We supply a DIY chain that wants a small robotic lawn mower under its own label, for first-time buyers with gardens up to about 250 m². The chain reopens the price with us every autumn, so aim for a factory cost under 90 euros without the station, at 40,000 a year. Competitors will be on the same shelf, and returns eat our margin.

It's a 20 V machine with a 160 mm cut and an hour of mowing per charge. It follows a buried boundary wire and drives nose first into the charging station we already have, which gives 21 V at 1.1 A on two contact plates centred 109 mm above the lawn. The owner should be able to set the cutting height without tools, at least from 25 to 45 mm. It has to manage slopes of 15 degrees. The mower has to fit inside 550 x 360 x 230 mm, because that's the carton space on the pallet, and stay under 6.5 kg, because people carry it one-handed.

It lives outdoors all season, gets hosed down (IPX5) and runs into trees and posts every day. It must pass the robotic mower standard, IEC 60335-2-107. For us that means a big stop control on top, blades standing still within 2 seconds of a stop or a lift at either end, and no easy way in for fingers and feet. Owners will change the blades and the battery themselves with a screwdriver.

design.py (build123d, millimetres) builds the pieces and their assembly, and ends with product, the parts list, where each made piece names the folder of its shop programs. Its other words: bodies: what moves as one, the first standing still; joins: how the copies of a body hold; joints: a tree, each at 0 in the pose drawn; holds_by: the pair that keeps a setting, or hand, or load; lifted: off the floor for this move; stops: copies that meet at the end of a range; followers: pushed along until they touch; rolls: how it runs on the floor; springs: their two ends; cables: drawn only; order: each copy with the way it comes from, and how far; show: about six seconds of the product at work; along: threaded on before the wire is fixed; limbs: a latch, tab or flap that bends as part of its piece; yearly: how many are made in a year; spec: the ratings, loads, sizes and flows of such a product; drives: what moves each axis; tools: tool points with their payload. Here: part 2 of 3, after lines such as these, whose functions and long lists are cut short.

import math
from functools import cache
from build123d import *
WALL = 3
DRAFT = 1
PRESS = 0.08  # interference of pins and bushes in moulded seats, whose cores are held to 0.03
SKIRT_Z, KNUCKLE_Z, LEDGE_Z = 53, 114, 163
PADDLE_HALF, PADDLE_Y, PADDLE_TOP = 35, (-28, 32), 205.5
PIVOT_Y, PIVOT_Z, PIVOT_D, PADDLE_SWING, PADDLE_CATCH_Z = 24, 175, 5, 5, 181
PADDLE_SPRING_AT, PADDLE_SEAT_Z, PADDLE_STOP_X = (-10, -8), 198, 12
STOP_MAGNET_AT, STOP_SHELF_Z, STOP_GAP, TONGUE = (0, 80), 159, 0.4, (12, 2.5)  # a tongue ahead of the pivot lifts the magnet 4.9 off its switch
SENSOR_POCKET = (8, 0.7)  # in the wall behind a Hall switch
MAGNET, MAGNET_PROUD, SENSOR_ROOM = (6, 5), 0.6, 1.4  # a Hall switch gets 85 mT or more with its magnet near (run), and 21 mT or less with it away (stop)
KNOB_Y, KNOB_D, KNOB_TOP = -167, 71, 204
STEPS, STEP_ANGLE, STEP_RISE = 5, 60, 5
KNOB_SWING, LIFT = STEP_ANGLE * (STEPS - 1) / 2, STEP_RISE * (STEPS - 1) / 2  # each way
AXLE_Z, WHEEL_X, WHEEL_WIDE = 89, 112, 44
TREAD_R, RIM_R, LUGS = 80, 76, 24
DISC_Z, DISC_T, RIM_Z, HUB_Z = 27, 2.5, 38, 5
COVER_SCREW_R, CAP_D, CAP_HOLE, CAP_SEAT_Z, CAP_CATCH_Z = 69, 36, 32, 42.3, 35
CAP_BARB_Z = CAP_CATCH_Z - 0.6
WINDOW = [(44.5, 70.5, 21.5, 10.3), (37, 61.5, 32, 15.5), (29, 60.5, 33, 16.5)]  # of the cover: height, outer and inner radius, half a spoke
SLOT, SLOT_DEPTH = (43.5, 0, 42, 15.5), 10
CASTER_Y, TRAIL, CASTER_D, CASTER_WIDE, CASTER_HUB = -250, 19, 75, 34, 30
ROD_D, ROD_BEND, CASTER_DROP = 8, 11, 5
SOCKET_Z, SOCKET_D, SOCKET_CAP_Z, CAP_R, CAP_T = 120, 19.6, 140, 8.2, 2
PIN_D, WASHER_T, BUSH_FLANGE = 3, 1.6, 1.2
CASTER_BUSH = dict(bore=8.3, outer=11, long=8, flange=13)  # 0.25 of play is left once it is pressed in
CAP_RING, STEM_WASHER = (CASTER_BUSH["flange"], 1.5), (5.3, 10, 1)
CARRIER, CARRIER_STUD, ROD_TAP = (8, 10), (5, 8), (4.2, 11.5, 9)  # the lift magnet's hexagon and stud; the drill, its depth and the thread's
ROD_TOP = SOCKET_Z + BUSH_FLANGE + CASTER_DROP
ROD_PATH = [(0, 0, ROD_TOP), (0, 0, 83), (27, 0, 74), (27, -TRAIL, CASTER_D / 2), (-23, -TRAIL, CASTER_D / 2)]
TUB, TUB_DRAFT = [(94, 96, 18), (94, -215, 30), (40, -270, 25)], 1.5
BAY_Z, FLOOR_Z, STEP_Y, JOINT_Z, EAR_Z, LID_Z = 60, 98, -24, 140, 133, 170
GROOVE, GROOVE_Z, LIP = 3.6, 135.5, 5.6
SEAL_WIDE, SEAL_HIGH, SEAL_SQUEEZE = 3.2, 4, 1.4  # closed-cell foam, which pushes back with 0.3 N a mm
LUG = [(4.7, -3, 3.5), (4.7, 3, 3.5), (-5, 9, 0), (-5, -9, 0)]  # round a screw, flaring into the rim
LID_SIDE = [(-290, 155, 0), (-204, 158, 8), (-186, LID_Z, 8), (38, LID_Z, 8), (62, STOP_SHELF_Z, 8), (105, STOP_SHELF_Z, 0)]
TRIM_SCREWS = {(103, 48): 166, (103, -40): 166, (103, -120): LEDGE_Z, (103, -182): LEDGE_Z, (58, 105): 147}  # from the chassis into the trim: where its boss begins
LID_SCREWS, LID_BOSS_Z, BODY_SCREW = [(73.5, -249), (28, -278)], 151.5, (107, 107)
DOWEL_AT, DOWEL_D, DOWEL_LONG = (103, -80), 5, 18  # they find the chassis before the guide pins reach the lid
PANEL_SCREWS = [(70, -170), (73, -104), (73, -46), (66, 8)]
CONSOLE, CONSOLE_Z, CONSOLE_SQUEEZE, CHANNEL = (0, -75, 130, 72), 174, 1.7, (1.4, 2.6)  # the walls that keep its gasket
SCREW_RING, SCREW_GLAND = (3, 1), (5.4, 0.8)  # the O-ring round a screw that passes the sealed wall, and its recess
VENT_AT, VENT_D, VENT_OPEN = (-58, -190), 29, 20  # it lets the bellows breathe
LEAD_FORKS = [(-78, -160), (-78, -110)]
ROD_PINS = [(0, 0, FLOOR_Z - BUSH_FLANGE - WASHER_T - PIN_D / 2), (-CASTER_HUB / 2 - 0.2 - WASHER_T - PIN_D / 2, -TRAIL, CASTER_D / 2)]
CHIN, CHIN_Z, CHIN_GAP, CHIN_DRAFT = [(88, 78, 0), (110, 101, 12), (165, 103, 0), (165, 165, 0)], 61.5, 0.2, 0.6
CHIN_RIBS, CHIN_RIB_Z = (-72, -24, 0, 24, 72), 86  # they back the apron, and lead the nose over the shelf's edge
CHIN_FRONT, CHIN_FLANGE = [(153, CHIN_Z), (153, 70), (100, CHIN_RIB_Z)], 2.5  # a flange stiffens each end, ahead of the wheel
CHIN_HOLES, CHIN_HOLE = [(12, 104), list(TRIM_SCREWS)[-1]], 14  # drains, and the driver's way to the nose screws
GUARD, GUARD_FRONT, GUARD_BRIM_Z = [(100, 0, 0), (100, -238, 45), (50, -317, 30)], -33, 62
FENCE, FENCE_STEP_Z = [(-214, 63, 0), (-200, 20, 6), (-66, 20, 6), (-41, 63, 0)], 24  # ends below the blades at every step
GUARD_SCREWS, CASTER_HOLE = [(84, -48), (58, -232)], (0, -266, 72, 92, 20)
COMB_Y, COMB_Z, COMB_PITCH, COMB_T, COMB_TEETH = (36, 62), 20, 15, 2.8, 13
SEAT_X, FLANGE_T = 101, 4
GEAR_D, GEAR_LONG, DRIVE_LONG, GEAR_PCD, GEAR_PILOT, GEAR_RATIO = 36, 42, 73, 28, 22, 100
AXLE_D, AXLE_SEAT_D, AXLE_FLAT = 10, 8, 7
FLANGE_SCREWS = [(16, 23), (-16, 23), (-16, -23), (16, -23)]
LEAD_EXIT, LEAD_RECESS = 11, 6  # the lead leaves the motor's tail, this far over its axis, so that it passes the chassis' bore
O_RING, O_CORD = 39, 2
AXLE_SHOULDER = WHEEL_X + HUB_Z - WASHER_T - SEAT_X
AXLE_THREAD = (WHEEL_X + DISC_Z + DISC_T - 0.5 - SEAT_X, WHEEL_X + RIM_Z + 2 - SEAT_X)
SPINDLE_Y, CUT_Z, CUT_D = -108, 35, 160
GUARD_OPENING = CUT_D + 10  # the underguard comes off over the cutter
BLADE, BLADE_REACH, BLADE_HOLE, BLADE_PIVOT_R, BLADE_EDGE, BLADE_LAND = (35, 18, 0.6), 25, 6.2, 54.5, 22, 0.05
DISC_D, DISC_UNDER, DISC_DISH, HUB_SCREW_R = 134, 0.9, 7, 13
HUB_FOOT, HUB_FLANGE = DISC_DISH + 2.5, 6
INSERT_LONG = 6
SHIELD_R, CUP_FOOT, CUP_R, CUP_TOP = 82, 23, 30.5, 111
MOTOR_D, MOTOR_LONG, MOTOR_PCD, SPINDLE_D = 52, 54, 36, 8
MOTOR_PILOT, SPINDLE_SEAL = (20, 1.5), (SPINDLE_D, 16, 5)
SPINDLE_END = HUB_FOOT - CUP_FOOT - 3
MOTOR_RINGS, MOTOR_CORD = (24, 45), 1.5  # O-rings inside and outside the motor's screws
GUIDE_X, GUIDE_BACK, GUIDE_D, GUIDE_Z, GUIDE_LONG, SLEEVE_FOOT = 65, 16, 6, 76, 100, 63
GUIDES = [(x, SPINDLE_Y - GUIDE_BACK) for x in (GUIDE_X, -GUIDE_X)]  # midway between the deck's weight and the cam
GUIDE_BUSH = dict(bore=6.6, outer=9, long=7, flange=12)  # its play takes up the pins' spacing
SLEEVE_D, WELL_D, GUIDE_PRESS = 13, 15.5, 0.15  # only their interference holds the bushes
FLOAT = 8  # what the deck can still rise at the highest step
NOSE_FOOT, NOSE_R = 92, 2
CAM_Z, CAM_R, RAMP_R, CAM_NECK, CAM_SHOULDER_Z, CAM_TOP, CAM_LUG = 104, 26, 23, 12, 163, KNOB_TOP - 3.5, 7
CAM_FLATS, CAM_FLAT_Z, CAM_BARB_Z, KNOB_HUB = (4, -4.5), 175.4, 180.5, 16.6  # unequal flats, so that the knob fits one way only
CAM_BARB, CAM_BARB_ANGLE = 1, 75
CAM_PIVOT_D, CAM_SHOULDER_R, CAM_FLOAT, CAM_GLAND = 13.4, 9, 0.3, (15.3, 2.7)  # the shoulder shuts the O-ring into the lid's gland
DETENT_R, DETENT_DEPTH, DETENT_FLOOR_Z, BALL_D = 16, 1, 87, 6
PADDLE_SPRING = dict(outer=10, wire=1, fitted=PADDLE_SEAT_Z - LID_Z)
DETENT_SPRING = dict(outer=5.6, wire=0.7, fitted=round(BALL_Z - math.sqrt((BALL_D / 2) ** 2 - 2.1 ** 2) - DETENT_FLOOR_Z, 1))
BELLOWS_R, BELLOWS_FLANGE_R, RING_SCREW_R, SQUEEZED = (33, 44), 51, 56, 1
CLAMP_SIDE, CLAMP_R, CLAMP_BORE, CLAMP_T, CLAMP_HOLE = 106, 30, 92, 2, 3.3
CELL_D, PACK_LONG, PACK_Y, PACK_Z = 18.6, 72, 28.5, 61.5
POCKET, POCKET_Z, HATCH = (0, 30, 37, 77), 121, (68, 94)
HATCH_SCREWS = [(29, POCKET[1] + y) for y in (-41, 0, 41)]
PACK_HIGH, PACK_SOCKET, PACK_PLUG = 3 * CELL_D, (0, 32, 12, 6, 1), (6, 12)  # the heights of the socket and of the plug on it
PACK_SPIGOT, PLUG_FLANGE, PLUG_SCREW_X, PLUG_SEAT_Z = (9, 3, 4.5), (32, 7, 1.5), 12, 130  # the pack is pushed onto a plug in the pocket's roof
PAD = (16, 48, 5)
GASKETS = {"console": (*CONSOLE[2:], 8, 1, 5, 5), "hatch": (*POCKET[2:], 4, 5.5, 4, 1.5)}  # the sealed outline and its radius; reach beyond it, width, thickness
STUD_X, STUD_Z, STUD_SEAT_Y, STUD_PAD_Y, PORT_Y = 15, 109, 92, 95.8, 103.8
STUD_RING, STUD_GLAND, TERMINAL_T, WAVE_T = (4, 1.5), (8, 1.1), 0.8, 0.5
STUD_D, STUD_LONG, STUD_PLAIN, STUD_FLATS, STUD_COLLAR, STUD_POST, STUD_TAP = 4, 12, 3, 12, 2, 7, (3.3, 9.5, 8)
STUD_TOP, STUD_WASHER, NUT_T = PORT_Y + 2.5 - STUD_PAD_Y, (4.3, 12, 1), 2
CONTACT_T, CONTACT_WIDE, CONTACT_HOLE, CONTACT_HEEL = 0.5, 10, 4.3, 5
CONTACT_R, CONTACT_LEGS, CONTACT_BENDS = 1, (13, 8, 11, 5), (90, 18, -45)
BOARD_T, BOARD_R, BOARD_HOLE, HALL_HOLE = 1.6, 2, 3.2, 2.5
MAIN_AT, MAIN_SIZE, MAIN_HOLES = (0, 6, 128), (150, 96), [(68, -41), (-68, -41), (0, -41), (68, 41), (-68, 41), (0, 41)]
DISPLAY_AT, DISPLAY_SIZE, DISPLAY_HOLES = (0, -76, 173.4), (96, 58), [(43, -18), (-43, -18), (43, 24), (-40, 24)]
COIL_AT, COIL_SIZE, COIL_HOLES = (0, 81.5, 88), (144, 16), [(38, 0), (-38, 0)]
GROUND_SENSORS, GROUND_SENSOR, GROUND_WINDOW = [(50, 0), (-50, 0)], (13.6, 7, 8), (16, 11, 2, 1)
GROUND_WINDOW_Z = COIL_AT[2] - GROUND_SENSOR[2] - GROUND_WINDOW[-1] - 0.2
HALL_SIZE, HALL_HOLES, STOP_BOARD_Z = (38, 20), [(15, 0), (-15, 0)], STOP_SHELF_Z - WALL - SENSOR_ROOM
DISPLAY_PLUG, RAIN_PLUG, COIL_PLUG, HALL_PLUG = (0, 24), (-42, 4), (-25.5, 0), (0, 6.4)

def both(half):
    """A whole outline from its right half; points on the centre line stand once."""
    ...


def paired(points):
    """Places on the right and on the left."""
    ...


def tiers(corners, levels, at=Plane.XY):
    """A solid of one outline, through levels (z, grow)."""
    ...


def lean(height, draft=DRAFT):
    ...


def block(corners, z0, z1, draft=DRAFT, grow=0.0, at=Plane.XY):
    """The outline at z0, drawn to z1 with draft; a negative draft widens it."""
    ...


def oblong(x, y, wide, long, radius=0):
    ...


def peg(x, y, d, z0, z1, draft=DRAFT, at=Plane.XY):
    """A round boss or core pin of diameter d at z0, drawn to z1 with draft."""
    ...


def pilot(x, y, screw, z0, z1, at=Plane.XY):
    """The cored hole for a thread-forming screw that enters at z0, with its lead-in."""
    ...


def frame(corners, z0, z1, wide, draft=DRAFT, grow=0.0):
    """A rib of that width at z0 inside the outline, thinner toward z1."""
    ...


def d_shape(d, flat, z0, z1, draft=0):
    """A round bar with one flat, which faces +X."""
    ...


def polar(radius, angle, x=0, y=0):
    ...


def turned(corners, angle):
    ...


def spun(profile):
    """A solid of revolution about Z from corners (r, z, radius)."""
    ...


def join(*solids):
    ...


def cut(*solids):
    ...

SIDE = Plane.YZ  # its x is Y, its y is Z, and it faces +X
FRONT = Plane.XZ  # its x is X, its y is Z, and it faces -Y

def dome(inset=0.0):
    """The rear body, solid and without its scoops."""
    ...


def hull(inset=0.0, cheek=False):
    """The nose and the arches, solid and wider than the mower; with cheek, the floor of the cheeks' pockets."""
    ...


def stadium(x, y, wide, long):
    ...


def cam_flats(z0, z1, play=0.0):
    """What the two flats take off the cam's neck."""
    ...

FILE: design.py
def make_charging_contact():
    """Its foot lies on z = 0 round the stud's hole, and the tongue rises to meet the station's plate."""
    at, angle, t = Vector(-CONTACT_HEEL, 0), 0, CONTACT_T
    with BuildPart() as contact:
        for leg, bend in zip(CONTACT_LEGS, (*CONTACT_BENDS, 0)):
            way = Vector(*polar(1, angle))
            start = Plane((at.X, 0, at.Y), x_dir=(0, 1, 0), z_dir=(way.X, 0, way.Y))
            with BuildSketch(start) as strip:
                with Locations((0, t / 2)):
                    Rectangle(CONTACT_WIDE, t)
            end = strip.sketch.moved(Location((way.X * leg, 0, way.Y * leg)))
            extrude(amount=leg, dir=start.z_dir)
            at += way * leg
            if bend:
                reach = CONTACT_R + t if bend > 0 else -CONTACT_R
                centre = at + Vector(*polar(reach, angle + 90))
                revolve(end.face(), Axis((centre.X, 0, centre.Y), (0, -bend, 0)), abs(bend))
                angle += bend
                at = centre - Vector(*polar(reach, angle + 90))
        Cylinder(CONTACT_HOLE / 2, 2 * t, mode=Mode.SUBTRACT)
    return contact.part


# Chassis


def tub_solid(inset=0.0):
    side = [(-300, FLOOR_Z, 0), (STEP_Y - 1, FLOOR_Z, 2), (STEP_Y, BAY_Z, 4), (110, BAY_Z, 0), (110, 160, 0), (-300, 160, 0)]
    return block(both(TUB), JOINT_Z, BAY_Z - 1, TUB_DRAFT, -inset) & block(side, -110, 110, 0, -inset, SIDE)


def ears():
    return paired([*TRIM_SCREWS, *LID_SCREWS])


def at_rim(corners, x, y):
    """Corners placed at (x, y), with their +X square to the nearest side of the tub and away from it."""
    rim = [Vector(c[:2]) for c in both(TUB)]
    a, b = max(zip(rim, [*rim[1:], rim[0]]), key=lambda side: (side[1] - side[0]).normalized().cross(Vector(x, y) - side[0]).Z)
    return [(x + c[0], y + c[1], *c[2:]) for c in turned(corners, math.degrees(math.atan2(b.Y - a.Y, b.X - a.X)) + 90)]


def comb(on_hatch, root):
    """The comb's teeth on the hatch, or those on the chassis beside it."""
    back, front = COMB_Y
    side = [(back, root), (back + 6, COMB_Z, 5), (front - 6, COMB_Z, 5), (front, root)]
    places = [x for k in range(COMB_TEETH) if (abs(x := COMB_PITCH * (k - COMB_TEETH // 2)) < HATCH[0] / 2) == on_hatch]
    return [block(side, x - 2, x + 2, 0, at=SIDE) & block(oblong(x, (back + front) / 2, COMB_T, 40), root, COMB_Z - 1, 0.6) for x in places]


def over_chin():
    """The room over the shelf, which thins toward the front for the slide that forms it."""
    top = [(y, CHIN_Z + WALL - lean(y - TUB[0][1], CHIN_DRAFT)) for y in (CHIN[0][1], CHIN[-1][1])]
    return block([*top, *((y, JOINT_Z) for y, _ in top[::-1])], -170, 170, 0, at=SIDE)


def chin():
    """The shelf with its flanges and ribs, cut to the inside of the nose."""
    back, front, wall = CHIN[0][1], CHIN[-1][1], TUB[0][1] - WALL - 1
    plan = lambda grow: block(both(CHIN), CHIN_RIB_Z + 1, CHIN_Z - 1, grow=grow)
    shelf = (plan(0) - (plan(-CHIN_FLANGE) & over_chin())) & block(both(CHIN_FRONT), -back, -front, 0, at=FRONT)
    ribs = [block(oblong(x, (CHIN_Z + CHIN_RIB_Z + 1) / 2, WALL, CHIN_RIB_Z - CHIN_Z - 1), -wall, -front, CHIN_DRAFT, at=FRONT) for x in CHIN_RIBS]
    holes = [peg(x, y, CHIN_HOLE, CHIN_Z, CHIN_Z + WALL, 2) for x, y in paired(CHIN_HOLES)]
    return ((shelf + ribs) & Pos(0, -CHIN_GAP) * hull(WALL)) - [tub_solid(WALL / 2), *holes]


def plug_screws():
    return paired([(PLUG_SCREW_X, PACK_Y + PACK_SOCKET[1])])


def bush_seats(bush, low, high, press=PRESS):
    """The bore of a sleeve, with a seat and a lead-in for a bush at each end."""
    r, seat = (bush["outer"] - press) / 2, bush["long"] - BUSH_FLANGE + 0.2
    half = lambda z, way: [(r + 0.3, z), (r, z + way * 0.4), (r, z + way * seat), (r - 0.3, z + way * seat)]
    return spun([(0, low), *half(low, 1), (r - 0.3 - lean((high - low) / 2 - seat), (low + high) / 2), *half(high, -1)[::-1], (0, high)])


def on_board(at, holes):
    return [(at[0] + x, at[1] + y) for x, y in holes]


def ring_screws():
    return [polar(RING_SCREW_R, 45 + 90 * k, 0, SPINDLE_Y) for k in range(4)]


def drive_holes(side):
    """What a side slide's pins form: the gearmotor's bore and the flange's screw holes."""
    bore = peg(0, AXLE_Z, GEAR_D + 0.7, side * (SEAT_X + 1), side * 84, 0.6, SIDE)
    bore += peg(0, AXLE_Z, GEAR_D + 1.5, side * SEAT_X, side * (SEAT_X - 0.8), 35, SIDE)
    return [bore, *(pilot(y, AXLE_Z + z, 2.9, side * SEAT_X, side * (SEAT_X - 9.6), SIDE) for y, z in FLANGE_SCREWS)]


def stud_holes():
    d, deep = STUD_GLAND
    return [peg(x, STUD_Z, 4.25, -STUD_PAD_Y, -88, 0.6, FRONT) + peg(x, STUD_Z, d, -STUD_PAD_Y - 1, deep - STUD_PAD_Y, at=FRONT) for x in (STUD_X, -STUD_X)]

def make_chassis(side_holes=True):
    floor, bay, board, pocket = FLOOR_Z + WALL, BAY_Z + WALL, MAIN_AT[2], oblong(*POCKET, 4)
    well, detent = CUT_Z - LIFT + SLEEVE_FOOT, (0, KNOB_Y - DETENT_R)
    with BuildPart() as tub:
        add([tub_solid(), chin()])
        add(tub_solid(WALL), mode=Mode.SUBTRACT)
        # channel for the seal, and the ears for the screws
        add(block(both(TUB), JOINT_Z, EAR_Z, 2, LIP) - block(both(TUB), JOINT_Z, EAR_Z, 0, -1))
        add([block(at_rim(LUG, x, y), JOINT_Z, EAR_Z, 2) for x, y in ears() + paired([DOWEL_AT])])
        add(frame(both(TUB), JOINT_Z, GROOVE_Z, GROOVE, 1.5, GROOVE), mode=Mode.SUBTRACT)
        add([peg(x, y, 4.5, JOINT_Z, EAR_Z) for x, y in ears()], mode=Mode.SUBTRACT)
        add([Pos(x, y) * spun([(0, EAR_Z), (DOWEL_D / 2 + 0.05, EAR_Z), (DOWEL_D / 2 + 0.15, JOINT_Z - 1), (DOWEL_D / 2 + 1, JOINT_Z), (0, JOINT_Z)]) for x, y in paired([DOWEL_AT])], mode=Mode.SUBTRACT)
        # battery pocket, open below
        add(block(pocket, POCKET_Z + 2.5, bay - 1, -DRAFT, 2.5))
        add([peg(x, y, 7, bay - 1, BAY_Z + 11) for x, y in paired(HATCH_SCREWS)])
        add(block(pocket, POCKET_Z, BAY_Z, -DRAFT), mode=Mode.SUBTRACT)
        # its plug stands over the roof, and ribs lead the pack onto it
        add([peg(x, y, 6.4, PLUG_SEAT_Z, POCKET_Z + 2, -DRAFT) for x, y in plug_screws()])
        add([pilot(x, y, 2.9, PLUG_SEAT_Z, POCKET_Z) for x, y in plug_screws()], mode=Mode.SUBTRACT)
        add(block(oblong(0, PACK_Y + PACK_SOCKET[1], PACK_SOCKET[2] + 3, PACK_SOCKET[3] + 3, 2), POCKET_Z + 3, POCKET_Z - 1, -3), mode=Mode.SUBTRACT)
        ribs = [(11, PACK_Y - PACK_LONG / 2 - 1.7, 2.4, 3), *((POCKET[2] / 2 + 0.55, PACK_Y + y, 3, 2.4) for y in (-24, 24))]
        add([block(oblong(*rib), POCKET_Z + 1, BAY_Z + 6, 0.5) for rib in paired(ribs)])
        add([block(oblong(x, PACK_Y + PACK_LONG / 2 + 3.6, 2.4, 6.8), POCKET_Z + 1, BAY_Z + 6, 0.5) for x in (11, -11)])
        add([pilot(x, y, 2.9, BAY_Z, BAY_Z + 8.5) for x, y in paired(HATCH_SCREWS)], mode=Mode.SUBTRACT)
        # seats of the drives, and pads of the charging studs
        for side in (1, -1):
            add(peg(0, AXLE_Z, 44.6, side * SEAT_X, side * 91, -DRAFT, SIDE))
            add([peg(y, AXLE_Z + z, 7, side * SEAT_X, side * 91, -DRAFT, SIDE) for y, z in FLANGE_SCREWS])
            add(peg(side * STUD_X, STUD_Z, STUD_FLATS + 3, -STUD_PAD_Y, -94, -2, FRONT))
            add(block(oblong(side * STUD_X, STUD_SEAT_Y + 0.5, STUD_WASHER[1] + 2, 1), STUD_Z - 9, STUD_Z + 7, 0))
        # posts of the boards
        for x, y in on_board(MAIN_AT, MAIN_HOLES):
            foot = floor if y < STEP_Y else POCKET_Z + 2.5 if not x else board - 11
            if y > STEP_Y and x:
                add(peg(x, y, 10, foot + 1, bay - 1, -DRAFT))
                add(peg(x, y, 5.5, foot - 2, BAY_Z, -DRAFT), mode=Mode.SUBTRACT)
            add(peg(x, y, 6, board, foot - 1, -0.6))
            if y < STEP_Y or x:
                add(pilot(x, y, 2.9, board, foot + 0.5), mode=Mode.SUBTRACT)
        add([peg(x, y, 6, COIL_AT[2], bay - 1, -DRAFT) for x, y in on_board(COIL_AT, COIL_HOLES)])
        add([pilot(x, y, 2.9, COIL_AT[2], bay) for x, y in on_board(COIL_AT, COIL_HOLES)], mode=Mode.SUBTRACT)
        # shafts that the ground sensors look through, and the comb
        for x, y in on_board(COIL_AT, GROUND_SENSORS):
            window = oblong(x, y, *GROUND_WINDOW[:2], 3)
            add(block(window, GROUND_WINDOW_Z, bay - 1, -2, 0.3))
            add(block(window, GROUND_WINDOW_Z, BAY_Z, -2, -2.2), mode=Mode.SUBTRACT)
        add(comb(False, BAY_Z + 1))
        # well of the deck, those of its guides, and ribs across the floor
        add(peg(0, SPINDLE_Y, 2 * CUP_R + 8.5, floor - 1, floor + 2, 3))
        for y in (-55, -215):
            add(block(oblong(0, y, 178 if y > -200 else 168, 2), floor - 1, floor + 7))
        add([peg(x, y, WELL_D + 5, FLOOR_Z + 1, well - 2.5) + peg(x, y, 11.5, well, GUIDE_Z - 2.5) for x, y in GUIDES])
        add([peg(x, y, 7, floor - 1, FLOOR_Z + 9) for x, y in ring_screws()])
        add([peg(x, y, 7, FLOOR_Z + 1, FLOOR_Z - SQUEEZED) for x, y in ring_screws()])
        add(peg(0, SPINDLE_Y, 2 * CUP_R + 3, FLOOR_Z, floor + 3, -2), mode=Mode.SUBTRACT)
        seat = (GUIDE_D - PRESS) / 2
        add([Pos(x, y) * spun([(0, GUIDE_Z), (seat, GUIDE_Z), (seat, well - 0.5), (seat + 0.4, well), (WELL_D / 2 - 0.3, well), (WELL_D / 2, floor), (0, floor)]) for x, y in GUIDES], mode=Mode.SUBTRACT)
        add([pilot(x, y, 2.9, FLOOR_Z - SQUEEZED, FLOOR_Z + 7.3) for x, y in ring_screws()], mode=Mode.SUBTRACT)
        add([peg(x, y, 8.5, floor - 1, FLOOR_Z + 14) for x, y in paired(GUARD_SCREWS)])
        add([pilot(x, y, 3.9, FLOOR_Z, FLOOR_Z + 11.5) for x, y in paired(GUARD_SCREWS)], mode=Mode.SUBTRACT)
        # pivot of the height cam, its two stops and the detent's pocket
        add(peg(0, KNOB_Y, CAM_PIVOT_D + 5, CAM_Z, floor - 1, -2))
        add(peg(0, KNOB_Y, CAM_PIVOT_D, CAM_Z, CAM_Z + 8, 0.6))
        add(peg(0, KNOB_Y, CAM_PIVOT_D - 1, FLOOR_Z, CAM_Z - 2.5) + peg(0, KNOB_Y, CAM_PIVOT_D - 4.5, FLOOR_Z, CAM_Z + 5.5), mode=Mode.SUBTRACT)
        for side in (1, -1):
            for stop in (oblong(CAM_R + 5, side * (CAM_LUG / 2 + 1.5), 8, 3), oblong(CAM_R + 4, side * (CAM_LUG / 2 + 5), 2.4, 8)):
                add(Pos(0, KNOB_Y) * block(turned(stop, side * KNOB_SWING - 90), CAM_Z + 4, floor - 1, -0.5))
        add([peg(*detent, 10.5, CAM_Z - 0.5, floor - 1, -DRAFT), peg(*detent, 11, FLOOR_Z + 1, DETENT_FLOOR_Z - 2.5)])
        add(peg(*detent, BALL_D + 0.5, CAM_Z, DETENT_FLOOR_Z, 0.5), mode=Mode.SUBTRACT)
        # caster socket with seats for two bushes, a rim round the cap's O-ring, and the posts of cap and sensor
        add(peg(0, CASTER_Y, SOCKET_D, SOCKET_Z + 3, floor - 1, -0.5))
        add([block(oblong(0, CASTER_Y, 30, 2), floor - 1, floor + 14), block(oblong(0, CASTER_Y + 2, 2, 40), floor - 1, floor + 9)])
        for x, y in on_board((0, CASTER_Y), HALL_HOLES):
            top = SOCKET_CAP_Z - CAP_T
            add(peg(x, y, 5.5, top, floor - 1, -0.6))
            add([pilot(x, y, 2.2, top, top - 10), peg(x, y, 3, FLOOR_Z, top - 13, 0.6)], mode=Mode.SUBTRACT)
        add([Pos(0, CASTER_Y) * bush_seats(CASTER_BUSH, FLOOR_Z, SOCKET_Z), peg(0, CASTER_Y, 2 * CAP_R + 0.4, SOCKET_Z, SOCKET_Z + 3, -3)], mode=Mode.SUBTRACT)
        # grille under the vent's membrane, and forks for the lift sensor's lead
        add([peg(*at, 5, FLOOR_Z, floor) for at in (VENT_AT, *(polar(VENT_OPEN / 2 - 2.5, 60 * k, *VENT_AT) for k in range(6)))], mode=Mode.SUBTRACT)
        add([block(oblong(x + side * 3.2, y, 2.4, 6), floor - 1, floor + 9) for x, y in LEAD_FORKS for side in (1, -1)])
        if side_holes:
            add([*drive_holes(1), *drive_holes(-1), *stud_holes()], mode=Mode.SUBTRACT)
    return tub.part


def make_underguard():
    brim, roof, edge = GUARD_BRIM_Z, FLOOR_Z - WALL, both(GUARD)
    with BuildPart() as guard:
        join(tiers(edge, [(brim + 1, 1.3), (FLOOR_Z, 0)]), dome(WALL + 1.5) & block(oblong(0, -220, 340, 240), brim, brim + WALL, 0))
        fence = tiers(edge, [(FENCE_STEP_Z, 1), (brim + 1, 1.5)]) + tiers(edge, [(12, 0.3), (FENCE_STEP_Z, 0.45)])
        join(*(fence & block(FENCE, -110, 110, 0, at=SIDE)).solids())
        gusset = block(both([(141, brim), (141, brim + WALL + 1), (98, roof)]), 90, 240, 0, at=FRONT)
        join(*(block(oblong(0, y, 290, 2.6), brim + 1, FLOOR_Z, 0.6) & gusset for y in (-110, -160, -210)))
        cut(tiers(edge, [(12, -1.2), (brim, -1.8), (roof, -2.9)]), block(oblong(0, GUARD_FRONT + 30, 240, 60), 30, FLOOR_Z + 1, -DRAFT))
        cut(peg(0, SPINDLE_Y, GUARD_OPENING, FLOOR_Z + 1, roof - 1, -2), block(oblong(0, GUARD_FRONT - 10, 124, 40), FLOOR_Z + 1, roof - 1, -2), peg(*VENT_AT, VENT_OPEN + 2, FLOOR_Z + 1, roof - 1, -2))
        cut(block(oblong(*CASTER_HOLE), FLOOR_Z + 1, roof - 1, -2), *(peg(x, y, 4.4, FLOOR_Z, roof) for x, y in paired(GUARD_SCREWS)))
    return guard.part


def make_chassis_seal():
    with BuildPart() as seal:
        add(frame(both(TUB), 0, SEAL_HIGH, SEAL_WIDE, 0, (GROOVE + SEAL_WIDE) / 2))
    return seal.part


def lid_solid(inset=0.0):
    side = [*LID_SIDE, (105, 120, 0), (-290, 120, 0)]
    return block(both(TUB), JOINT_Z, LID_Z + 1, 3, -inset) & block(side, -110, 110, 0, -inset, SIDE)


def stop_board_holes():
    return on_board(STOP_MAGNET_AT, HALL_HOLES)


def make_lid():
    flange, roof, guide_foot = JOINT_Z + WALL, LID_Z - WALL, CUT_Z + LIFT + FLOAT + CUP_TOP + BUSH_FLANGE
    guide_end = GUIDE_Z + GUIDE_LONG + 1
    posts = paired([(*p, z - WALL * (z == LEDGE_Z)) for p, z in TRIM_SCREWS.items()])
    bosses = paired([(*p, LID_BOSS_Z) for p in LID_SCREWS])
    arm = [(80, 93), (BODY_SCREW[0] - 1, BODY_SCREW[1] + 8, 4), (BODY_SCREW[0] + 7, BODY_SCREW[1] - 1, 4), (92, 78)]
    with BuildPart() as lid:
        add(lid_solid())
        add(block(both(TUB), JOINT_Z, flange, 2, LIP))
        for side in (1, -1):
            add(block([(side * c[0], *c[1:]) for c in arm], JOINT_Z, flange, 2))
            add(block(oblong(side * 100, 4, 12, 88), JOINT_Z, flange, 2))
            add(block(oblong(side * 103, 4, 2.8, 75), flange - 1, 184, 0.6))  # closes the wheel house
            add(block(oblong(side * 97.8, 66, 2.8, 30), flange - 1, 172, 0.6))
            add([block(oblong(side * 104.5, y, 2.6, 2.4), flange - 1, 182, 0.6) for y in (-20, 4, 28)])
        add([block(at_rim(LUG, x, y), JOINT_Z, flange, 2) for x, y in ears() + paired([DOWEL_AT])])
        add([peg(x, y, 9, JOINT_Z, z, 0.6) for x, y, z in posts])
        add([Pos(x, y) * spun([(0, JOINT_Z), (4.15, JOINT_Z), (4, z - 1.2), (2.8, z), (0, z)]) for x, y, z in bosses])
        add([block(at_rim(oblong(-7, 0, 8.5, 2.6), x, y), flange - 1, min(z, STOP_SHELF_Z - 1.5) - 1.5, 0.6) for x, y, z in posts + bosses])  # webs to the wall
        r = DOWEL_D / 2
        add([Pos(x, y, JOINT_Z) * spun([(0, 0), (r, 0), (r - 0.1, -7), (r - 1.5, -DOWEL_LONG), (0, -DOWEL_LONG)]) for x, y in paired([DOWEL_AT])])
        add(lid_solid(WALL), mode=Mode.SUBTRACT)
        add(frame(both(TUB), JOINT_Z, GROOVE_Z + SEAL_HIGH - SEAL_SQUEEZE, 2.2, 3, GROOVE / 2 + 1.1))  # tongue on the seal
        add([peg(x, y, 4.6, JOINT_Z, z, 0.5) for x, y, z in posts] + [peg(x, y, 4.4, JOINT_Z, flange) for x, y in paired([BODY_SCREW])], mode=Mode.SUBTRACT)
        add([pilot(x, y, 3.9, JOINT_Z, z - 1.7) for x, y, z in bosses], mode=Mode.SUBTRACT)
        add([block(oblong(0, y, 182, 2.4), roof + 1, roof - 6) for y in (2, KNOB_Y + 15)] + [block(oblong(PADDLE_SPRING_AT[0], -4, 2.4, 72), roof + 1, roof - 6)])  # ribs
        # channel for the console's gasket, and the ways for the display's leads
        reach, band = GASKETS["console"][3:5]
        add([frame(oblong(*CONSOLE, 8), LID_Z - 1, LID_Z + CHANNEL[1], CHANNEL[0], grow=grow) for grow in (reach + 0.2 + CHANNEL[0], reach - band - 0.2)])
        add(block(oblong(0, CONSOLE[1] + CONSOLE[3] / 2 - 1, 182, 2.4), roof + 1, roof - 7))  # two ribs bear the gasket's push
        add(block(oblong(0, CONSOLE[1] - CONSOLE[3] / 2 - 3, 160, 2.4), LID_Z - 1, LID_Z + 9))
        add(block(oblong(DISPLAY_AT[0] + DISPLAY_PLUG[0], DISPLAY_AT[1] + DISPLAY_PLUG[1], 28, 14, 3), LID_Z, roof), mode=Mode.SUBTRACT)
        add(block(oblong(DISPLAY_AT[0] + RAIN_PLUG[0] - 4, DISPLAY_AT[1] + RAIN_PLUG[1], 22, 16, 3), LID_Z, roof), mode=Mode.SUBTRACT)
        add([peg(x, y, 3.3, roof, LID_Z) for x, y in paired(PANEL_SCREWS)], mode=Mode.SUBTRACT)
        add([peg(x, y, SCREW_GLAND[0], LID_Z, LID_Z - SCREW_GLAND[1]) for x, y in paired(PANEL_SCREWS)], mode=Mode.SUBTRACT)
        # funnelled sockets of the guides, and the cam's bearing, with the gland of its O-ring open below
        add([peg(x, y, 14, roof + 1, guide_foot) + peg(x, y, 11, LID_Z - 1, guide_end + 2.5) for x, y in GUIDES])
        add([Pos(x, y) * spun([(0, guide_foot), (5, guide_foot), (3.15, guide_foot + 3), (3.05, guide_end), (0, guide_end)]) for x, y in GUIDES], mode=Mode.SUBTRACT)
        mouth_z, r, neck = CAM_SHOULDER_Z + CAM_FLOAT, CAM_GLAND[0] / 2, CAM_NECK / 2
        add([peg(0, KNOB_Y, 2 * CAM_SHOULDER_R + 2.5, mouth_z, roof + 1, -DRAFT), peg(0, KNOB_Y, 17.5, LID_Z - 1, CONSOLE_Z + 1)])
        gland = [(r + 0.35, mouth_z), (r, mouth_z + 0.5), (r - 0.03, mouth_z + CAM_GLAND[1]), (neck + 0.25, mouth_z + CAM_GLAND[1])]
        add(Pos(0, KNOB_Y) * spun([(0, mouth_z), *gland, (neck + 0.15, CONSOLE_Z + 1), (0, CONSOLE_Z + 1)]), mode=Mode.SUBTRACT)
        # cradles, spring peg and stops of the paddle; posts of its sensor
        for side in (1, -1):
            add(block(oblong(side * (PADDLE_HALF + 3), PIVOT_Y, 4, 11), LID_Z - 1, PIVOT_Z + 2.5))
            notch = [(PIVOT_Y - 2.9, PIVOT_Z + 3), (PIVOT_Y - 2.6, PIVOT_Z - 2.6, 2.5), (PIVOT_Y + 2.6, PIVOT_Z - 2.6, 2.5), (PIVOT_Y + 2.9, PIVOT_Z + 3)]
            add(block(notch, side * PADDLE_HALF, side * (PADDLE_HALF + 6), 0, at=SIDE), mode=Mode.SUBTRACT)
            add(block(oblong(side * PADDLE_STOP_X, PADDLE_Y[0] + 1.5, 6, 4), LID_Z - 1, PIVOT_Z - (PIVOT_Y - PADDLE_Y[0] - 0.4) * math.sin(math.radians(PADDLE_SWING))))
        add(peg(*PADDLE_SPRING_AT, 7, LID_Z - 1, LID_Z + 6, 4))
        add(peg(*PADDLE_SPRING_AT, 3.5, LID_Z + 6, LID_Z), mode=Mode.SUBTRACT)
        add([peg(x, y, 5.5, *ends) for x, y in stop_board_holes() for ends in ((STOP_SHELF_Z - 2, STOP_BOARD_Z), (STOP_SHELF_Z - 1, STOP_SHELF_Z + 2.8))])
        add([pilot(x, y, 2.2, STOP_BOARD_Z, STOP_BOARD_Z + 5.6) for x, y in stop_board_holes()], mode=Mode.SUBTRACT)
        add(peg(*STOP_MAGNET_AT, SENSOR_POCKET[0], STOP_SHELF_Z - WALL, STOP_SHELF_Z - WALL + SENSOR_POCKET[1], 10), mode=Mode.SUBTRACT)
    return lid.part


def make_gasket(kind):
    wide, long, radius, reach, band, thick = GASKETS[kind]
    with BuildPart() as gasket:
        with BuildSketch():
            RectangleRounded(wide + 2 * reach, long + 2 * reach, radius + reach)
            RectangleRounded(wide + 2 * (reach - band), long + 2 * (reach - band), radius + reach - band, mode=Mode.SUBTRACT)
        extrude(amount=thick)
    return gasket.part


def make_console_gasket():
    return make_gasket("console")


def make_hatch_gasket():
    return make_gasket("hatch")


def make_battery_pad():
    with BuildPart() as pad:
        with BuildSketch():
            RectangleRounded(*PAD[:2], 3)
        extrude(amount=PAD[2])
    return pad.part


def make_battery_hatch():
    top = BAY_Z - SQUEEZED
    with BuildPart() as hatch:
        add(block(oblong(0, POCKET[1], *HATCH, 6), top, top - 2.5, 3))
        add(frame(oblong(*POCKET, 4), top, PACK_Z, 2, 2, 0.7))  # spigot
        add([block(oblong(0, POCKET[1] + y, POCKET[2], 1.8), top, PACK_Z) for y in (-20, 20)])
        add([block(oblong(x, POCKET[1], 1.8, 90), top - 2, top - 6.5, 2) for x in (22, -22)])  # ribs bear the push of gasket and pad
        add([block(oblong(0, POCKET[1] + y, 44, 1.8), top - 2, top - 6.5, 2) for y in (-41, -14, 14, 41)])
        add(comb(True, top - 2))
        add([peg(x, y, 6.4, top, BAY_Z) for x, y in paired(HATCH_SCREWS)])
        add([peg(x, y, 3.3, top - 2.5, BAY_Z) for x, y in paired(HATCH_SCREWS)], mode=Mode.SUBTRACT)
    return hatch.part


def make_board(size, holes, d):
    with BuildPart() as board:
        with BuildSketch():
            RectangleRounded(*size, BOARD_R)
            with Locations(*holes):
                Circle(d / 2, mode=Mode.SUBTRACT)
        extrude(amount=BOARD_T)
    return board.part


def make_main_board():
    return make_board(MAIN_SIZE, MAIN_HOLES, BOARD_HOLE)


def make_display_board():
    return make_board(DISPLAY_SIZE, DISPLAY_HOLES, BOARD_HOLE)


def make_coil_board():
    return make_board(COIL_SIZE, COIL_HOLES, BOARD_HOLE)


def make_hall_board():
    return make_board(HALL_SIZE, HALL_HOLES, HALL_HOLE)


# Wheel drives


def make_drive_flange():
    groove = (O_RING + O_CORD) / 2
    with BuildPart() as flange:
        add(peg(0, 0, 47.5, 0, FLANGE_T))
        add([block(turned(stadium(math.hypot(x, y) - 4, 0, 17, 9), math.degrees(math.atan2(y, x))), 0, FLANGE_T, 2) for x, y in FLANGE_SCREWS])
        add(peg(0, 0, 21.8, FLANGE_T, FLANGE_T + 5.6))
        bore = [(0, 0), (GEAR_PILOT / 2 + 0.08, 0), (GEAR_PILOT / 2 + 0.04, 2), (5.6, 2), (5.5, FLANGE_T), (8.5, FLANGE_T), (8.5, FLANGE_T + 5), (8.9, FLANGE_T + 5.6), (0, FLANGE_T + 5.6)]
        add(spun(bore), mode=Mode.SUBTRACT)  # the gearbox's pilot and the lip seal's seat
        add(spun([(groove - 1.4, 0), (groove + 1.4, 0), (groove + 1.3, 1.5), (groove - 1.3, 1.5)]), mode=Mode.SUBTRACT)
        with PolarLocations(GEAR_PCD / 2, 4, 45):
            add(peg(0, 0, 3.3, FLANGE_T, 0), mode=Mode.SUBTRACT)
        add([peg(x, y, 3.3, FLANGE_T, 0) for x, y in FLANGE_SCREWS], mode=Mode.SUBTRACT)
    return flange.part


def rim_r(z):
    return RIM_R - lean(z - 2, 0.75)


def tyre_keys():
    return [block(turned(oblong(RIM_R - 0.3, 0, 3.2, 4), 30 + 60 * k), 2, RIM_Z - 4, 0.75) for k in range(6)]


def make_wheel():
    face, r = DISC_Z + DISC_T, RIM_R
    with BuildPart() as wheel:
        add(spun([(0, HUB_Z), (7.2, HUB_Z), (7.6, DISC_Z), (r - 3.4, DISC_Z), (r - 2.8, 0), (r + 2.9, 0), (r + 3, 2), (r, 2), (rim_r(RIM_Z), RIM_Z), (r - 2.9, RIM_Z), (r - 3.1, face), (0, face)]))
        add(tyre_keys())
        with PolarLocations(0, 6, 30):
            add(block(oblong(40.2, 0, 68, 2.2), DISC_Z + 1, 13, 0.6))
        add([d_shape(AXLE_SEAT_D + 0.1, AXLE_FLAT + 0.1, (HUB_Z + face) / 2, end, -0.6) for end in (HUB_Z, face)], mode=Mode.SUBTRACT)
        with PolarLocations(COVER_SCREW_R, 3):
            add(peg(0, 0, 3.3, DISC_Z, face), mode=Mode.SUBTRACT)
    return wheel.part


def make_tyre():
    foot, face, r = 2, WHEEL_WIDE, TREAD_R
    middle = (foot + face) / 2
    lug = [(r - 1.5, -3.6), (r + 2, -2.4, 6), (AXLE_Z, -1.1, 0.8), (AXLE_Z, 1.1, 0.8), (r + 2, 2.4, 6), (r - 1.5, 3.6)]
    pad = oblong(r - 0.5, 0, 3, 9, 0.6)
    with BuildPart() as tyre:
        add(spun([(rim_r(foot), foot), (r - 0.3, foot), (r, middle), (r - 0.3, face), (r - 2.7, face), (r - 2.8, face - 2.5), (rim_r(RIM_Z) + 0.05, face - 2.5), (rim_r(RIM_Z), RIM_Z)]))
        for end, start in ((face, 180 / LUGS), (foot, 0)):
            with PolarLocations(0, LUGS, start):
                add(block(lug, middle, end, 0.6))
        for end, start in ((face - 8, 0), (foot + 8, 180 / LUGS)):  # low pads between the lugs
            with PolarLocations(0, LUGS, start):
                add(block(pad, middle, end))
        add(tyre_keys(), mode=Mode.SUBTRACT)
        with PolarLocations(r - 1.5, 5, 180 / LUGS):
            add(peg(0, 0, 1.8, face, face - 0.6, 10), mode=Mode.SUBTRACT)
    return tyre.part


def window_outline(z, outer, inner, spoke, grow):
    """One window between two spokes of the wheel cover; the spokes flare into the rim."""
    outer, inner, spoke = outer + grow, inner - grow, spoke - grow
    knee = math.sqrt(outer ** 2 - spoke ** 2) - 14
    with BuildSketch(mode=Mode.PRIVATE) as window:
        Polygon((0, 0), (100, 0), polar(200, 60), polar(100, 120), align=None)
        Circle(outer, mode=Mode.INTERSECT)
        Circle(inner, mode=Mode.SUBTRACT)
        with PolarLocations(0, 2, 0, 240):
            Polygon((0, -spoke), (knee, -spoke), (knee + 30, -spoke - 18), (knee + 30, spoke + 18), (knee, spoke), (0, spoke), align=None, mode=Mode.SUBTRACT)
        fillet(window.vertices(), 4 + grow / 4)
    return Pos(0, 0, z) * window.wire()


def make_wheel_cover():
    face, foot, t = WHEEL_WIDE, DISC_Z + DISC_T, 2.2
    window = lambda grow: Solid.make_loft([window_outline(z - sink * grow, *sizes, grow) for (z, *sizes), sink in zip(WINDOW, (0.6, 0.6, 0))], ruled=True)
    slot = lambda grow: tiers(stadium(*SLOT), [(face - SLOT_DEPTH - grow, grow - 1.2), (face + 0.5, grow)])
    with BuildPart() as room:
        add(spun([(0, foot - 1), (RIM_R - 2.7, foot - 1), (RIM_R - 3, face - t), (0, face - t)]))
        with PolarLocations(0, 3):
            add([window(t), slot(t)], mode=Mode.SUBTRACT)
        add(peg(0, 0, CAP_HOLE + 4.4, CAP_CATCH_Z, face, -2), mode=Mode.SUBTRACT)
        with PolarLocations(COVER_SCREW_R, 3):
            add(peg(0, 0, 6.5, foot - 2, face, -DRAFT), mode=Mode.SUBTRACT)
    with BuildPart() as cover:
        add(spun([(0, foot), (RIM_R - 3.5, foot), (RIM_R - 3.4, RIM_Z), (RIM_R - 0.7, RIM_Z), (RIM_R - 0.6, face - 2.5), (RIM_R + 1, face - 2.5), (RIM_R + 0.97, face - 0.8), (RIM_R - 1.5, face - 0.8), (RIM_R - 2.3, face), (0, face)]))
        with PolarLocations(0, 3):
            add([window(0), slot(0)], mode=Mode.SUBTRACT)
            add(block([(76, -13), (76, 13), (68, 7, 1), (68, -7, 1)], face + 0.1, face - 0.7, 30), mode=Mode.SUBTRACT)
        add(room.part, mode=Mode.SUBTRACT)
        add(spun([(0, foot), (CAP_HOLE / 2, foot), (CAP_HOLE / 2, CAP_CATCH_Z), (CAP_HOLE / 2 + 0.15, CAP_SEAT_Z), (CAP_D / 2 + 0.3, CAP_SEAT_Z), (CAP_D / 2 + 0.5, face), (0, face)]), mode=Mode.SUBTRACT)
        with PolarLocations(COVER_SCREW_R, 3):
            add(pilot(0, 0, 2.9, foot, face - 3), mode=Mode.SUBTRACT)
    return cover.part


def make_hub_cap():
    seat, r, hook, top = CAP_SEAT_Z, CAP_HOLE / 2 - 0.05, CAP_CATCH_Z, WHEEL_WIDE + 0.7
    with BuildPart() as cap:
        add(spun([(0, seat), (CAP_D / 2, seat), (CAP_D / 2 - 0.05, top - 0.8), (CAP_D / 2 - 1, top), (13.5, top), (12.4, top - 1.1), (0, top - 0.9)]))
        hooks = spun([(r - 1.4, seat), (r - 1.2, hook - 2.6), (r - 0.4, hook - 2.6), (r + 0.55, CAP_BARB_Z - 0.3), (r + 0.56, CAP_BARB_Z), (r - 0.05, hook - 0.1), (r, seat)])  # sloped barbs, which let go when it is prised
        with PolarLocations(0, 4):
            add(hooks & block(oblong(r, 0, 8, 7), seat, hook - 3))
    return cap.part


# Caster


def rod_bends():
    """For each corner of the caster rod: the way in, the way out, the bend's angle and the length that it takes from each leg."""
    ways = [(Vector(b) - Vector(a)).normalized() for a, b in zip(ROD_PATH, ROD_PATH[1:])]
    return [(a, b, a.get_angle(b), ROD_BEND * math.tan(math.radians(a.get_angle(b) / 2))) for a, b in zip(ways, ways[1:])]


def make_caster_rod():
    with BuildPart() as rod:
        with BuildLine() as path:
            at = Vector(ROD_PATH[0])
            for corner, (a, b, _, taken) in zip(ROD_PATH[1:], rod_bends()):
                Line(at, Vector(corner) - a * taken)
                at = Vector(corner) + b * taken
                TangentArc(Vector(corner) - a * taken, at, tangent=a)
            Line(at, ROD_PATH[-1])
        with BuildSketch(Plane(ROD_PATH[0])):
            Circle(ROD_D / 2)
        sweep(path=path.line)
        chamfer([e for f in rod.faces().filter_by(GeomType.PLANE) for e in f.edges()], 0.5)
        with Locations(*ROD_PINS):
            Cylinder(PIN_D / 2, ROD_D + 1, rotation=(90, 0, 0), mode=Mode.SUBTRACT)
        add([peg(0, 0, d, ROD_TOP, ROD_TOP - deep, 0) for d, deep in (ROD_TAP[:2], (CARRIER_STUD[0], ROD_TAP[2]))], mode=Mode.SUBTRACT)
    return rod.part

def make_caster_half():
    r, side, hub = CASTER_D / 2, CASTER_WIDE / 2, CASTER_HUB / 2
    with BuildPart() as half:
        outer = [(r, 0), (r - 0.02, 1.5), (r - 0.6, 8, 30), (r - 3.4, side, 4), (25.5, side), (24.8, side - 1), (23.8, side - 1), (23.3, side - 0.4), (17, side - 0.4, 2), (13, hub, 2), (4.27, hub)]
        inner = [(4.1, 0), (6.8, 0), (7.1, hub - 2.6), (13.5, hub - 2.6), (17.5, side - 3), (r - 5.6, side - 3, 2), (r - 3.6, 7.5, 20), (r - 3, 0)]
        add(spun(outer + inner))
        with PolarLocations(r + 0.9, 24, 7.5):
            add(peg(0, 0, 3, 0, side, -DRAFT), mode=Mode.SUBTRACT)  # tread
        with PolarLocations(r - 1.5, 2, 45):  # two pegs and two sockets locate the halves for welding
            add(peg(0, 0, 1.4, 0, -1.5, 3))
        with PolarLocations(r - 1.5, 2, -45):
            add(peg(0, 0, 1.5, 0, 1.8, 2), mode=Mode.SUBTRACT)
        add(peg(28.5, 0, 5, side, side - 3.5), mode=Mode.SUBTRACT)  # drain
    return half.part


def make_caster_cap():
    """Its foot keeps the upper bush down and presses the O-ring; the lift sensor's two screws hold it."""
    r, top, foot, bore = CAP_R, SOCKET_CAP_Z, SOCKET_Z + BUSH_FLANGE, STEM_WASHER[1] / 2 + 0.6
    with BuildPart() as cap:
        add(spun([(0, top), (r + 0.25, top), (r, foot + 0.3), (r - 0.2, foot), (0, foot)]))
        add(block(stadium(0, 0, 2 * HALL_HOLES[0][0] + 8, 9), top, top - CAP_T, 2))
        add(block(oblong(0, 0, 23, 2), top - 1, top - 9))
        add(peg(0, 0, 2 * bore + 0.4, foot, top - CAP_T, 0.7), mode=Mode.SUBTRACT)
        for x, y in HALL_HOLES:
            add(peg(x, y, 5.5, top, top + SENSOR_ROOM))
            add(peg(x, y, HALL_HOLE, top + SENSOR_ROOM, top - CAP_T, -DRAFT), mode=Mode.SUBTRACT)
        add(peg(0, 0, SENSOR_POCKET[0], top, top - SENSOR_POCKET[1], 10), mode=Mode.SUBTRACT)
    return cap.part


def make_bush(bore, outer, long, flange):
    r, out, end = bore / 2, outer / 2, BUSH_FLANGE - long
    with BuildPart() as bush:
        add(spun([(r + 0.3, BUSH_FLANGE), (flange / 2, BUSH_FLANGE), (flange / 2 - 0.03, 0), (out, 0), (out, end + 0.6), (out - 0.25, end), (r + 0.2, end), (r, end + 0.4), (r, BUSH_FLANGE - 0.4)]))
    return bush.part


def make_caster_bush():
    return make_bush(**CASTER_BUSH)


def make_guide_bush():
    return make_bush(**GUIDE_BUSH)


# Height adjuster and cutting deck


def make_height_cam():
    base, low = CAM_Z + 3, CUT_Z - LIFT + NOSE_FOOT
    # the track as (angle, height): a level rest at each step, and a ramp to the next
    track = [(90 + KNOB_SWING - STEP_ANGLE * k - a, low + STEP_RISE * (k + up)) for k in range(STEPS) for a, up in ((-9, 0), (9, 0), (23, 1 / 3), (37, 2 / 3))][:-2]
    rung = lambda angle, z: Wire.make_polygon([(*polar(r, angle), h) for r, h in ((RAMP_R - 5, base - 1), (RAMP_R + 5, base - 1), (RAMP_R + 5, z), (RAMP_R - 5, z))])
    ends = [(track[0][0] + 1.2, base - 0.5), *track, (track[-1][0] - 2.5, base - 0.5)]
    with BuildPart() as cam:
        neck, floor, flat, z = CAM_NECK / 2, CAM_FLAT_Z - 1, CAM_FLATS[0], CAM_BARB_Z
        bore, shoulder = CAM_PIVOT_D / 2 + 0.2, CAM_SHOULDER_Z
        outside = [(CAM_R, CAM_Z), (CAM_R - 0.1, base), (CAM_SHOULDER_R + 0.7, base), (CAM_SHOULDER_R, shoulder), (neck + 0.11, shoulder), (neck - 0.28, CAM_TOP - 1), (neck - 0.8, CAM_TOP), (0, CAM_TOP)]
        add(spun([*outside, (0, floor - 2.5), (3.4, floor - 2.5), (3.55, shoulder - 2.5), (bore - 0.65, shoulder - 2.5), (bore, CAM_Z)]))
        ring = spun([(RAMP_R - 1.8, base - 1), (RAMP_R + 1.8, base - 1), (RAMP_R + 1.3, 150), (RAMP_R - 1.3, 150)])
        add(ring & Solid.make_loft([rung(*p) for p in ends], ruled=True))
        add(block(oblong(0, -CAM_R - 2, CAM_LUG, 8), CAM_Z, base))  # meets the chassis' two stops
        add(cam_flats(CAM_FLAT_Z, CAM_TOP), mode=Mode.SUBTRACT)
        add(block(stadium(sum(CAM_FLATS) / 2, 0, 3.8, 6.8), CAM_TOP, floor, 0.6), mode=Mode.SUBTRACT)
        tip, rise = flat + CAM_BARB, 1 / math.tan(math.radians(CAM_BARB_ANGLE))
        add(block([(flat - 0.4, z - 0.4 * rise), (tip, z + CAM_BARB * rise), (tip, z + 0.8), (flat - 0.4, z + 3.8)], -1.3, 1.3, 0, at=FRONT))  # barb for the knob; 60 N or more pull it off
        with PolarLocations(DETENT_R, STEPS, -90 - KNOB_SWING, STEP_ANGLE * STEPS):
            add(peg(0, 0, 4.6, CAM_Z, CAM_Z + DETENT_DEPTH + 0.2, 40), mode=Mode.SUBTRACT)
    return cam.part


def make_motor_cup():
    foot, top, r, reach = CUP_FOOT, CUP_TOP, CUP_R, SPINDLE_Y - KNOB_Y - RAMP_R + 4
    back, sleeve, pilot_z = -GUIDE_BACK, SLEEVE_FOOT + BUSH_FLANGE, CUP_FOOT + 3 - MOTOR_PILOT[1]
    with BuildPart() as cup:
        add(spun([(0, foot - 5), (10.4, foot - 5), (10.6, foot), (r - 0.9, foot), (r, top), (0, top)]))
        add(block(both([(14, -26), (GUIDE_X + 8, back - 8, 5), (GUIDE_X + 8, back + 6, 5), (18, 23)]), top, top - 3, 2))
        for side in (1, -1):
            add(peg(side * GUIDE_X, back, SLEEVE_D, top, sleeve, 0.6))
            for (x, y), end in (((17, -21), back - 3), ((21, 15), back + 3)):  # two ribs brace each arm
                long, angle = math.hypot(GUIDE_X - 3 - x, end - y), math.degrees(math.atan2(end - y, side * (GUIDE_X - 3 - x)))
                add(Pos(side * x, y) * block(turned(oblong(long / 2, 0, long, 2.2), angle), top, top - 16, 0.6))
        nose = [(-NOSE_R - 0.25, top), (-NOSE_R, NOSE_FOOT, NOSE_R - 0.1), (NOSE_R, NOSE_FOOT, NOSE_R - 0.1), (NOSE_R + 0.25, top)]
        add(block(nose, r - 2, reach + 1, 0, at=FRONT) & block(oblong(0, 0, 20, 2 * reach), top, NOSE_FOOT - 1))  # rests on the cam's track
        spigot, seal, seal_z = MOTOR_PILOT[0] / 2 + 0.03, SPINDLE_SEAL[1] / 2, pilot_z - SPINDLE_SEAL[2]
        seat = [(0, foot - 5), (4.6, foot - 5), (4.65, seal_z), (seal, seal_z), (seal, pilot_z - 0.4), (seal + 0.3, pilot_z), (spigot, pilot_z), (spigot, foot + 2.7), (spigot + 0.3, foot + 3)]
        add(spun([*seat, (r - 3.4, foot + 3), (r - 2.5, top), (0, top)]), mode=Mode.SUBTRACT)  # one core forms the lip seal's seat, the motor's pilot and its room
        add(block([(-6, top + 1), (-5, top - 14, 3), (5, top - 14, 3), (6, top + 1)], -r + 5, -r - 1, 0, at=FRONT), mode=Mode.SUBTRACT)  # for the motor's lead
        with PolarLocations(MOTOR_PCD / 2, 6):
            add(peg(0, 0, 4.4, foot, foot + 3), mode=Mode.SUBTRACT)
        for mean in ((d + MOTOR_CORD) / 2 for d in MOTOR_RINGS):
            add(spun([(mean - 0.95, foot + 1.85), (mean + 0.95, foot + 1.85), (mean + 1.05, foot + 3), (mean - 1.05, foot + 3)]), mode=Mode.SUBTRACT)
        add([Pos(x, back) * bush_seats(GUIDE_BUSH, sleeve, top, GUIDE_PRESS) for x, _ in GUIDES], mode=Mode.SUBTRACT)
    return cup.part


def make_bellows():
    """In the mower's heights: its lower flange lies under the cup, its upper one under the chassis, each with a sealing bead. In 45 Shore A it resists the full stroke with 1.5 N; the deck weighs 7 N."""
    (inner, outer), low, high, t = BELLOWS_R, CUT_Z + CUP_FOOT - SQUEEZED, FLOOR_Z - SQUEEZED, 0.9
    folds = [((inner, outer)[k % 2], low + 3 + (high - low - 6) * k / 6) for k in range(7)]
    bead = lambda r, z: [(r + 0.7, z + t), (r + 0.3, z + 1.35), (r - 0.3, z + 1.35), (r - 0.7, z + t)]
    outside = [(24.5, low), (inner + 1, low), *((r + 1, z) for r, z in folds), (inner + 1, high), (BELLOWS_FLANGE_R, high), (BELLOWS_FLANGE_R, high + t)]
    inside = [*bead(BELLOWS_FLANGE_R - 2.5, high), (inner - 1, high + t), *((r - 1, z) for r, z in folds[::-1]), (inner - 1, low + t), *bead(27, low), (24.5, low + t)]
    with BuildPart() as bellows:
        add(spun(outside + inside))
    return bellows.part


def make_bellows_clamp():
    with BuildPart() as clamp:
        with BuildSketch():
            RectangleRounded(CLAMP_SIDE, CLAMP_SIDE, CLAMP_R)
            Circle(CLAMP_BORE / 2, mode=Mode.SUBTRACT)
            with PolarLocations(RING_SCREW_R, 4, 45):
                Circle(CLAMP_HOLE / 2, mode=Mode.SUBTRACT)
        extrude(amount=CLAMP_T)
    return clamp.part


def make_blade_shield():
    top, r, t = CUP_FOOT - SQUEEZED, SHIELD_R, 2.5
    with BuildPart() as shield:
        outer = [(11.2, CUP_FOOT), (23.5, CUP_FOOT), (23.7, top), (40, top, 10), (r - 1, 13.5, 5), (r, 5.8)]
        add(spun([*outer, (r - t, 5.8), (r - 1 - t, 13.5 - t + 0.4, 2.5), (39.7, top - t, 8), (11.4, top - t)]))
        with PolarLocations(MOTOR_PCD / 2, 3, 60):
            add(peg(0, 0, 4.4, top - t, CUP_FOOT), mode=Mode.SUBTRACT)
        with PolarLocations(MOTOR_PCD / 2, 3):
            add(peg(0, 0, 9, top - t, CUP_FOOT), mode=Mode.SUBTRACT)  # round the motor's own screws
    return shield.part


def make_disc_hub(tapped=True):
    with BuildPart() as hub:
        add(spun([(0, DISC_DISH), (6.85, DISC_DISH), (6.95, HUB_FOOT), (17.8, HUB_FOOT), (17.7, HUB_FOOT + 3), (7.3, HUB_FOOT + 3, 0.8), (7, HUB_FOOT + 7.5), (0, HUB_FOOT + 7.5)]))
        with PolarLocations(HUB_SCREW_R, 3):
            add(peg(0, 0, 8.6, HUB_FOOT + 2, HUB_FOOT + HUB_FLANGE, 3))
            if tapped:
                add(peg(0, 0, 4, HUB_FOOT, HUB_FOOT + HUB_FLANGE, 0), mode=Mode.SUBTRACT)
        add(d_shape(SPINDLE_D + 0.06, SPINDLE_D - 0.94, HUB_FOOT, CUP_FOOT, -0.75), mode=Mode.SUBTRACT)
        add(peg(0, 0, 4.5, DISC_DISH, HUB_FOOT, 2), mode=Mode.SUBTRACT)
    return hub.part


def make_blade_disc():
    r, low, t = DISC_D / 2, DISC_UNDER, 2.5
    with BuildPart() as disc:
        add(spun([(7.1, DISC_DISH), (22, DISC_DISH, 8), (38, low, 10), (r, low), (r - 0.2, low + t + 1.5), (r - 2.4, low + t + 1.5), (r - 2.8, low + t), (38.4, low + t, 8), (22.4, HUB_FOOT, 10), (7.05, HUB_FOOT)]))
        with PolarLocations(BLADE_PIVOT_R, 3, 60):
            add(peg(0, 0, 10.5, low + 1, low + INSERT_LONG + 1.5, 2))
            add(peg(0, 0, 5, low, low + INSERT_LONG + 1.5, 0), mode=Mode.SUBTRACT)
        with PolarLocations(HUB_SCREW_R, 3):
            add(peg(0, 0, 4.4, DISC_DISH, HUB_FOOT), mode=Mode.SUBTRACT)
    return disc.part


def make_blade():
    long, wide, t = BLADE
    land, bevel = BLADE_LAND, (t - BLADE_LAND) / math.tan(math.radians(BLADE_EDGE))
    with BuildPart() as blade:
        with BuildSketch():
            with Locations((BLADE_REACH - long / 2, 0)):
                RectangleRounded(long, wide, t)
            Circle(BLADE_HOLE / 2, mode=Mode.SUBTRACT)
        extrude(amount=t)
        for side in (1, -1):
            add(block([(side * wide / 2, land), (side * wide / 2, t), (side * (wide / 2 - bevel), t)], -long, long, 0, at=SIDE), mode=Mode.SUBTRACT)
    return blade.part


def make_spring(outer, wire, fitted):
    with BuildPart() as spring:
        add(peg(0, 0, outer, 0, fitted, 0) - peg(0, 0, outer - 2 * wire, 0, fitted, 0))
    return spring.part


def make_paddle_spring():
    return make_spring(**PADDLE_SPRING)


def make_detent_spring():
    return make_spring(**DETENT_SPRING)


# Bought units and standard parts


def make_gearmotor_case():
    r = GEAR_D / 2
    with BuildPart() as case:
        side = [(GEAR_PILOT / 2, 2), (GEAR_PILOT / 2, 0), (r, 0, 0.4), (r, -GEAR_LONG), (r - 0.4, -GEAR_LONG), (r - 0.4, -GEAR_LONG - 0.6), (r - 0.1, -GEAR_LONG - 0.6), (r - 0.1, -DRIVE_LONG, 1.5)]
        add(spun([(0, -10), (AXLE_D / 2 + 0.05, -10), (AXLE_D / 2 + 0.05, 2), *side, (0, -DRIVE_LONG)]))
        with PolarLocations(GEAR_PCD / 2, 4, 45):
            add(peg(0, 0, 3, 0, -7.5, 0), mode=Mode.SUBTRACT)
        add(block(oblong(0, LEAD_EXIT + 6, 12, 18, 2), -DRIVE_LONG, LEAD_RECESS - DRIVE_LONG, 0), mode=Mode.SUBTRACT)
    return case.part


def make_gearmotor_shaft():
    with BuildPart() as shaft:
        add(spun([(0, -10), (AXLE_D / 2, -10), (AXLE_D / 2, AXLE_SHOULDER - 0.3), (AXLE_D / 2 - 0.3, AXLE_SHOULDER), (0, AXLE_SHOULDER)]))
        add(d_shape(AXLE_SEAT_D, AXLE_FLAT, AXLE_SHOULDER, AXLE_THREAD[0]))
        add(peg(0, 0, 6, *AXLE_THREAD, 0))
    return shaft.part


def make_blade_motor_case():
    r, (spigot, deep) = MOTOR_D / 2, MOTOR_PILOT
    with BuildPart() as case:
        add(spun([(0, 20), (SPINDLE_D / 2 + 0.05, 20), (SPINDLE_D / 2 + 0.05, -deep), (spigot / 2, -deep, 0.3), (spigot / 2, 0), (r, 0, 1), (r, MOTOR_LONG, 3), (10, MOTOR_LONG), (9, MOTOR_LONG + 3), (0, MOTOR_LONG + 3)]))
        with PolarLocations(MOTOR_PCD / 2, 6):
            add(peg(0, 0, 4, 0, 8, 0), mode=Mode.SUBTRACT)
    return case.part


def make_blade_motor_shaft():
    with BuildPart() as shaft:
        add(peg(0, 0, SPINDLE_D, -8, 20, 0))
        add(d_shape(SPINDLE_D, SPINDLE_D - 1, SPINDLE_END, -8))
        add(peg(0, 0, 4, SPINDLE_END, SPINDLE_END + 9, 0), mode=Mode.SUBTRACT)
    return shaft.part


def make_battery():
    """Five 18650 cells in two rows, in shrink film with their protection board."""
    step = CELL_D * math.sqrt(3) / 4
    with BuildPart() as pack:
        with BuildSketch(FRONT):
            with Locations(*((-step, CELL_D * (k + 0.5)) for k in range(3)), *((step, CELL_D * (k + 1)) for k in range(2))):
                Circle(CELL_D / 2)
            with Locations((0, PACK_HIGH / 2)):
                Rectangle(2 * step + CELL_D - 4, 2 * CELL_D - 6)
                Rectangle(2 * step, PACK_HIGH)
        extrude(amount=PACK_LONG / 2, both=True)
        add(block(oblong(*PACK_SOCKET), PACK_HIGH, PACK_HIGH + PACK_PLUG[0], 0))
        add(tiers(oblong(*PACK_SOCKET[:2], *PACK_SPIGOT[:2], 0.5), [(PACK_HIGH + 1, 0.15), (PACK_HIGH + PACK_PLUG[0] - 1, 0.15), (PACK_HIGH + PACK_PLUG[0], 0.8)]), mode=Mode.SUBTRACT)
    return pack.part


def make_battery_plug():
    seat = PLUG_SEAT_Z - PACK_Z - PACK_HIGH - PACK_PLUG[0]
    with BuildPart() as plug:
        add(block(oblong(*PACK_SOCKET), 0, PACK_PLUG[1], 0))
        add(tiers(oblong(*PACK_SOCKET[:2], *PACK_SPIGOT[:2], 0.5), [(-PACK_SPIGOT[2], -0.5), (1 - PACK_SPIGOT[2], 0), (0, 0)]))
        add(block(stadium(*PACK_SOCKET[:2], *PLUG_FLANGE[:2]), seat, seat + PLUG_FLANGE[2], 0))
        add([peg(x, y - PACK_Y, 3.3, 0, PACK_PLUG[1], 0) for x, y in plug_screws()], mode=Mode.SUBTRACT)
    return plug.part


def make_ground_sensor():
    with BuildPart() as sensor:
        add(block(oblong(0, 0, *GROUND_SENSOR[:2], 0.5), 0, GROUND_SENSOR[2] - 1, 0))
        with GridLocations(6, 0, 2, 1):
            add(peg(0, 0, 4.6, 0, GROUND_SENSOR[2], 0))
    return sensor.part
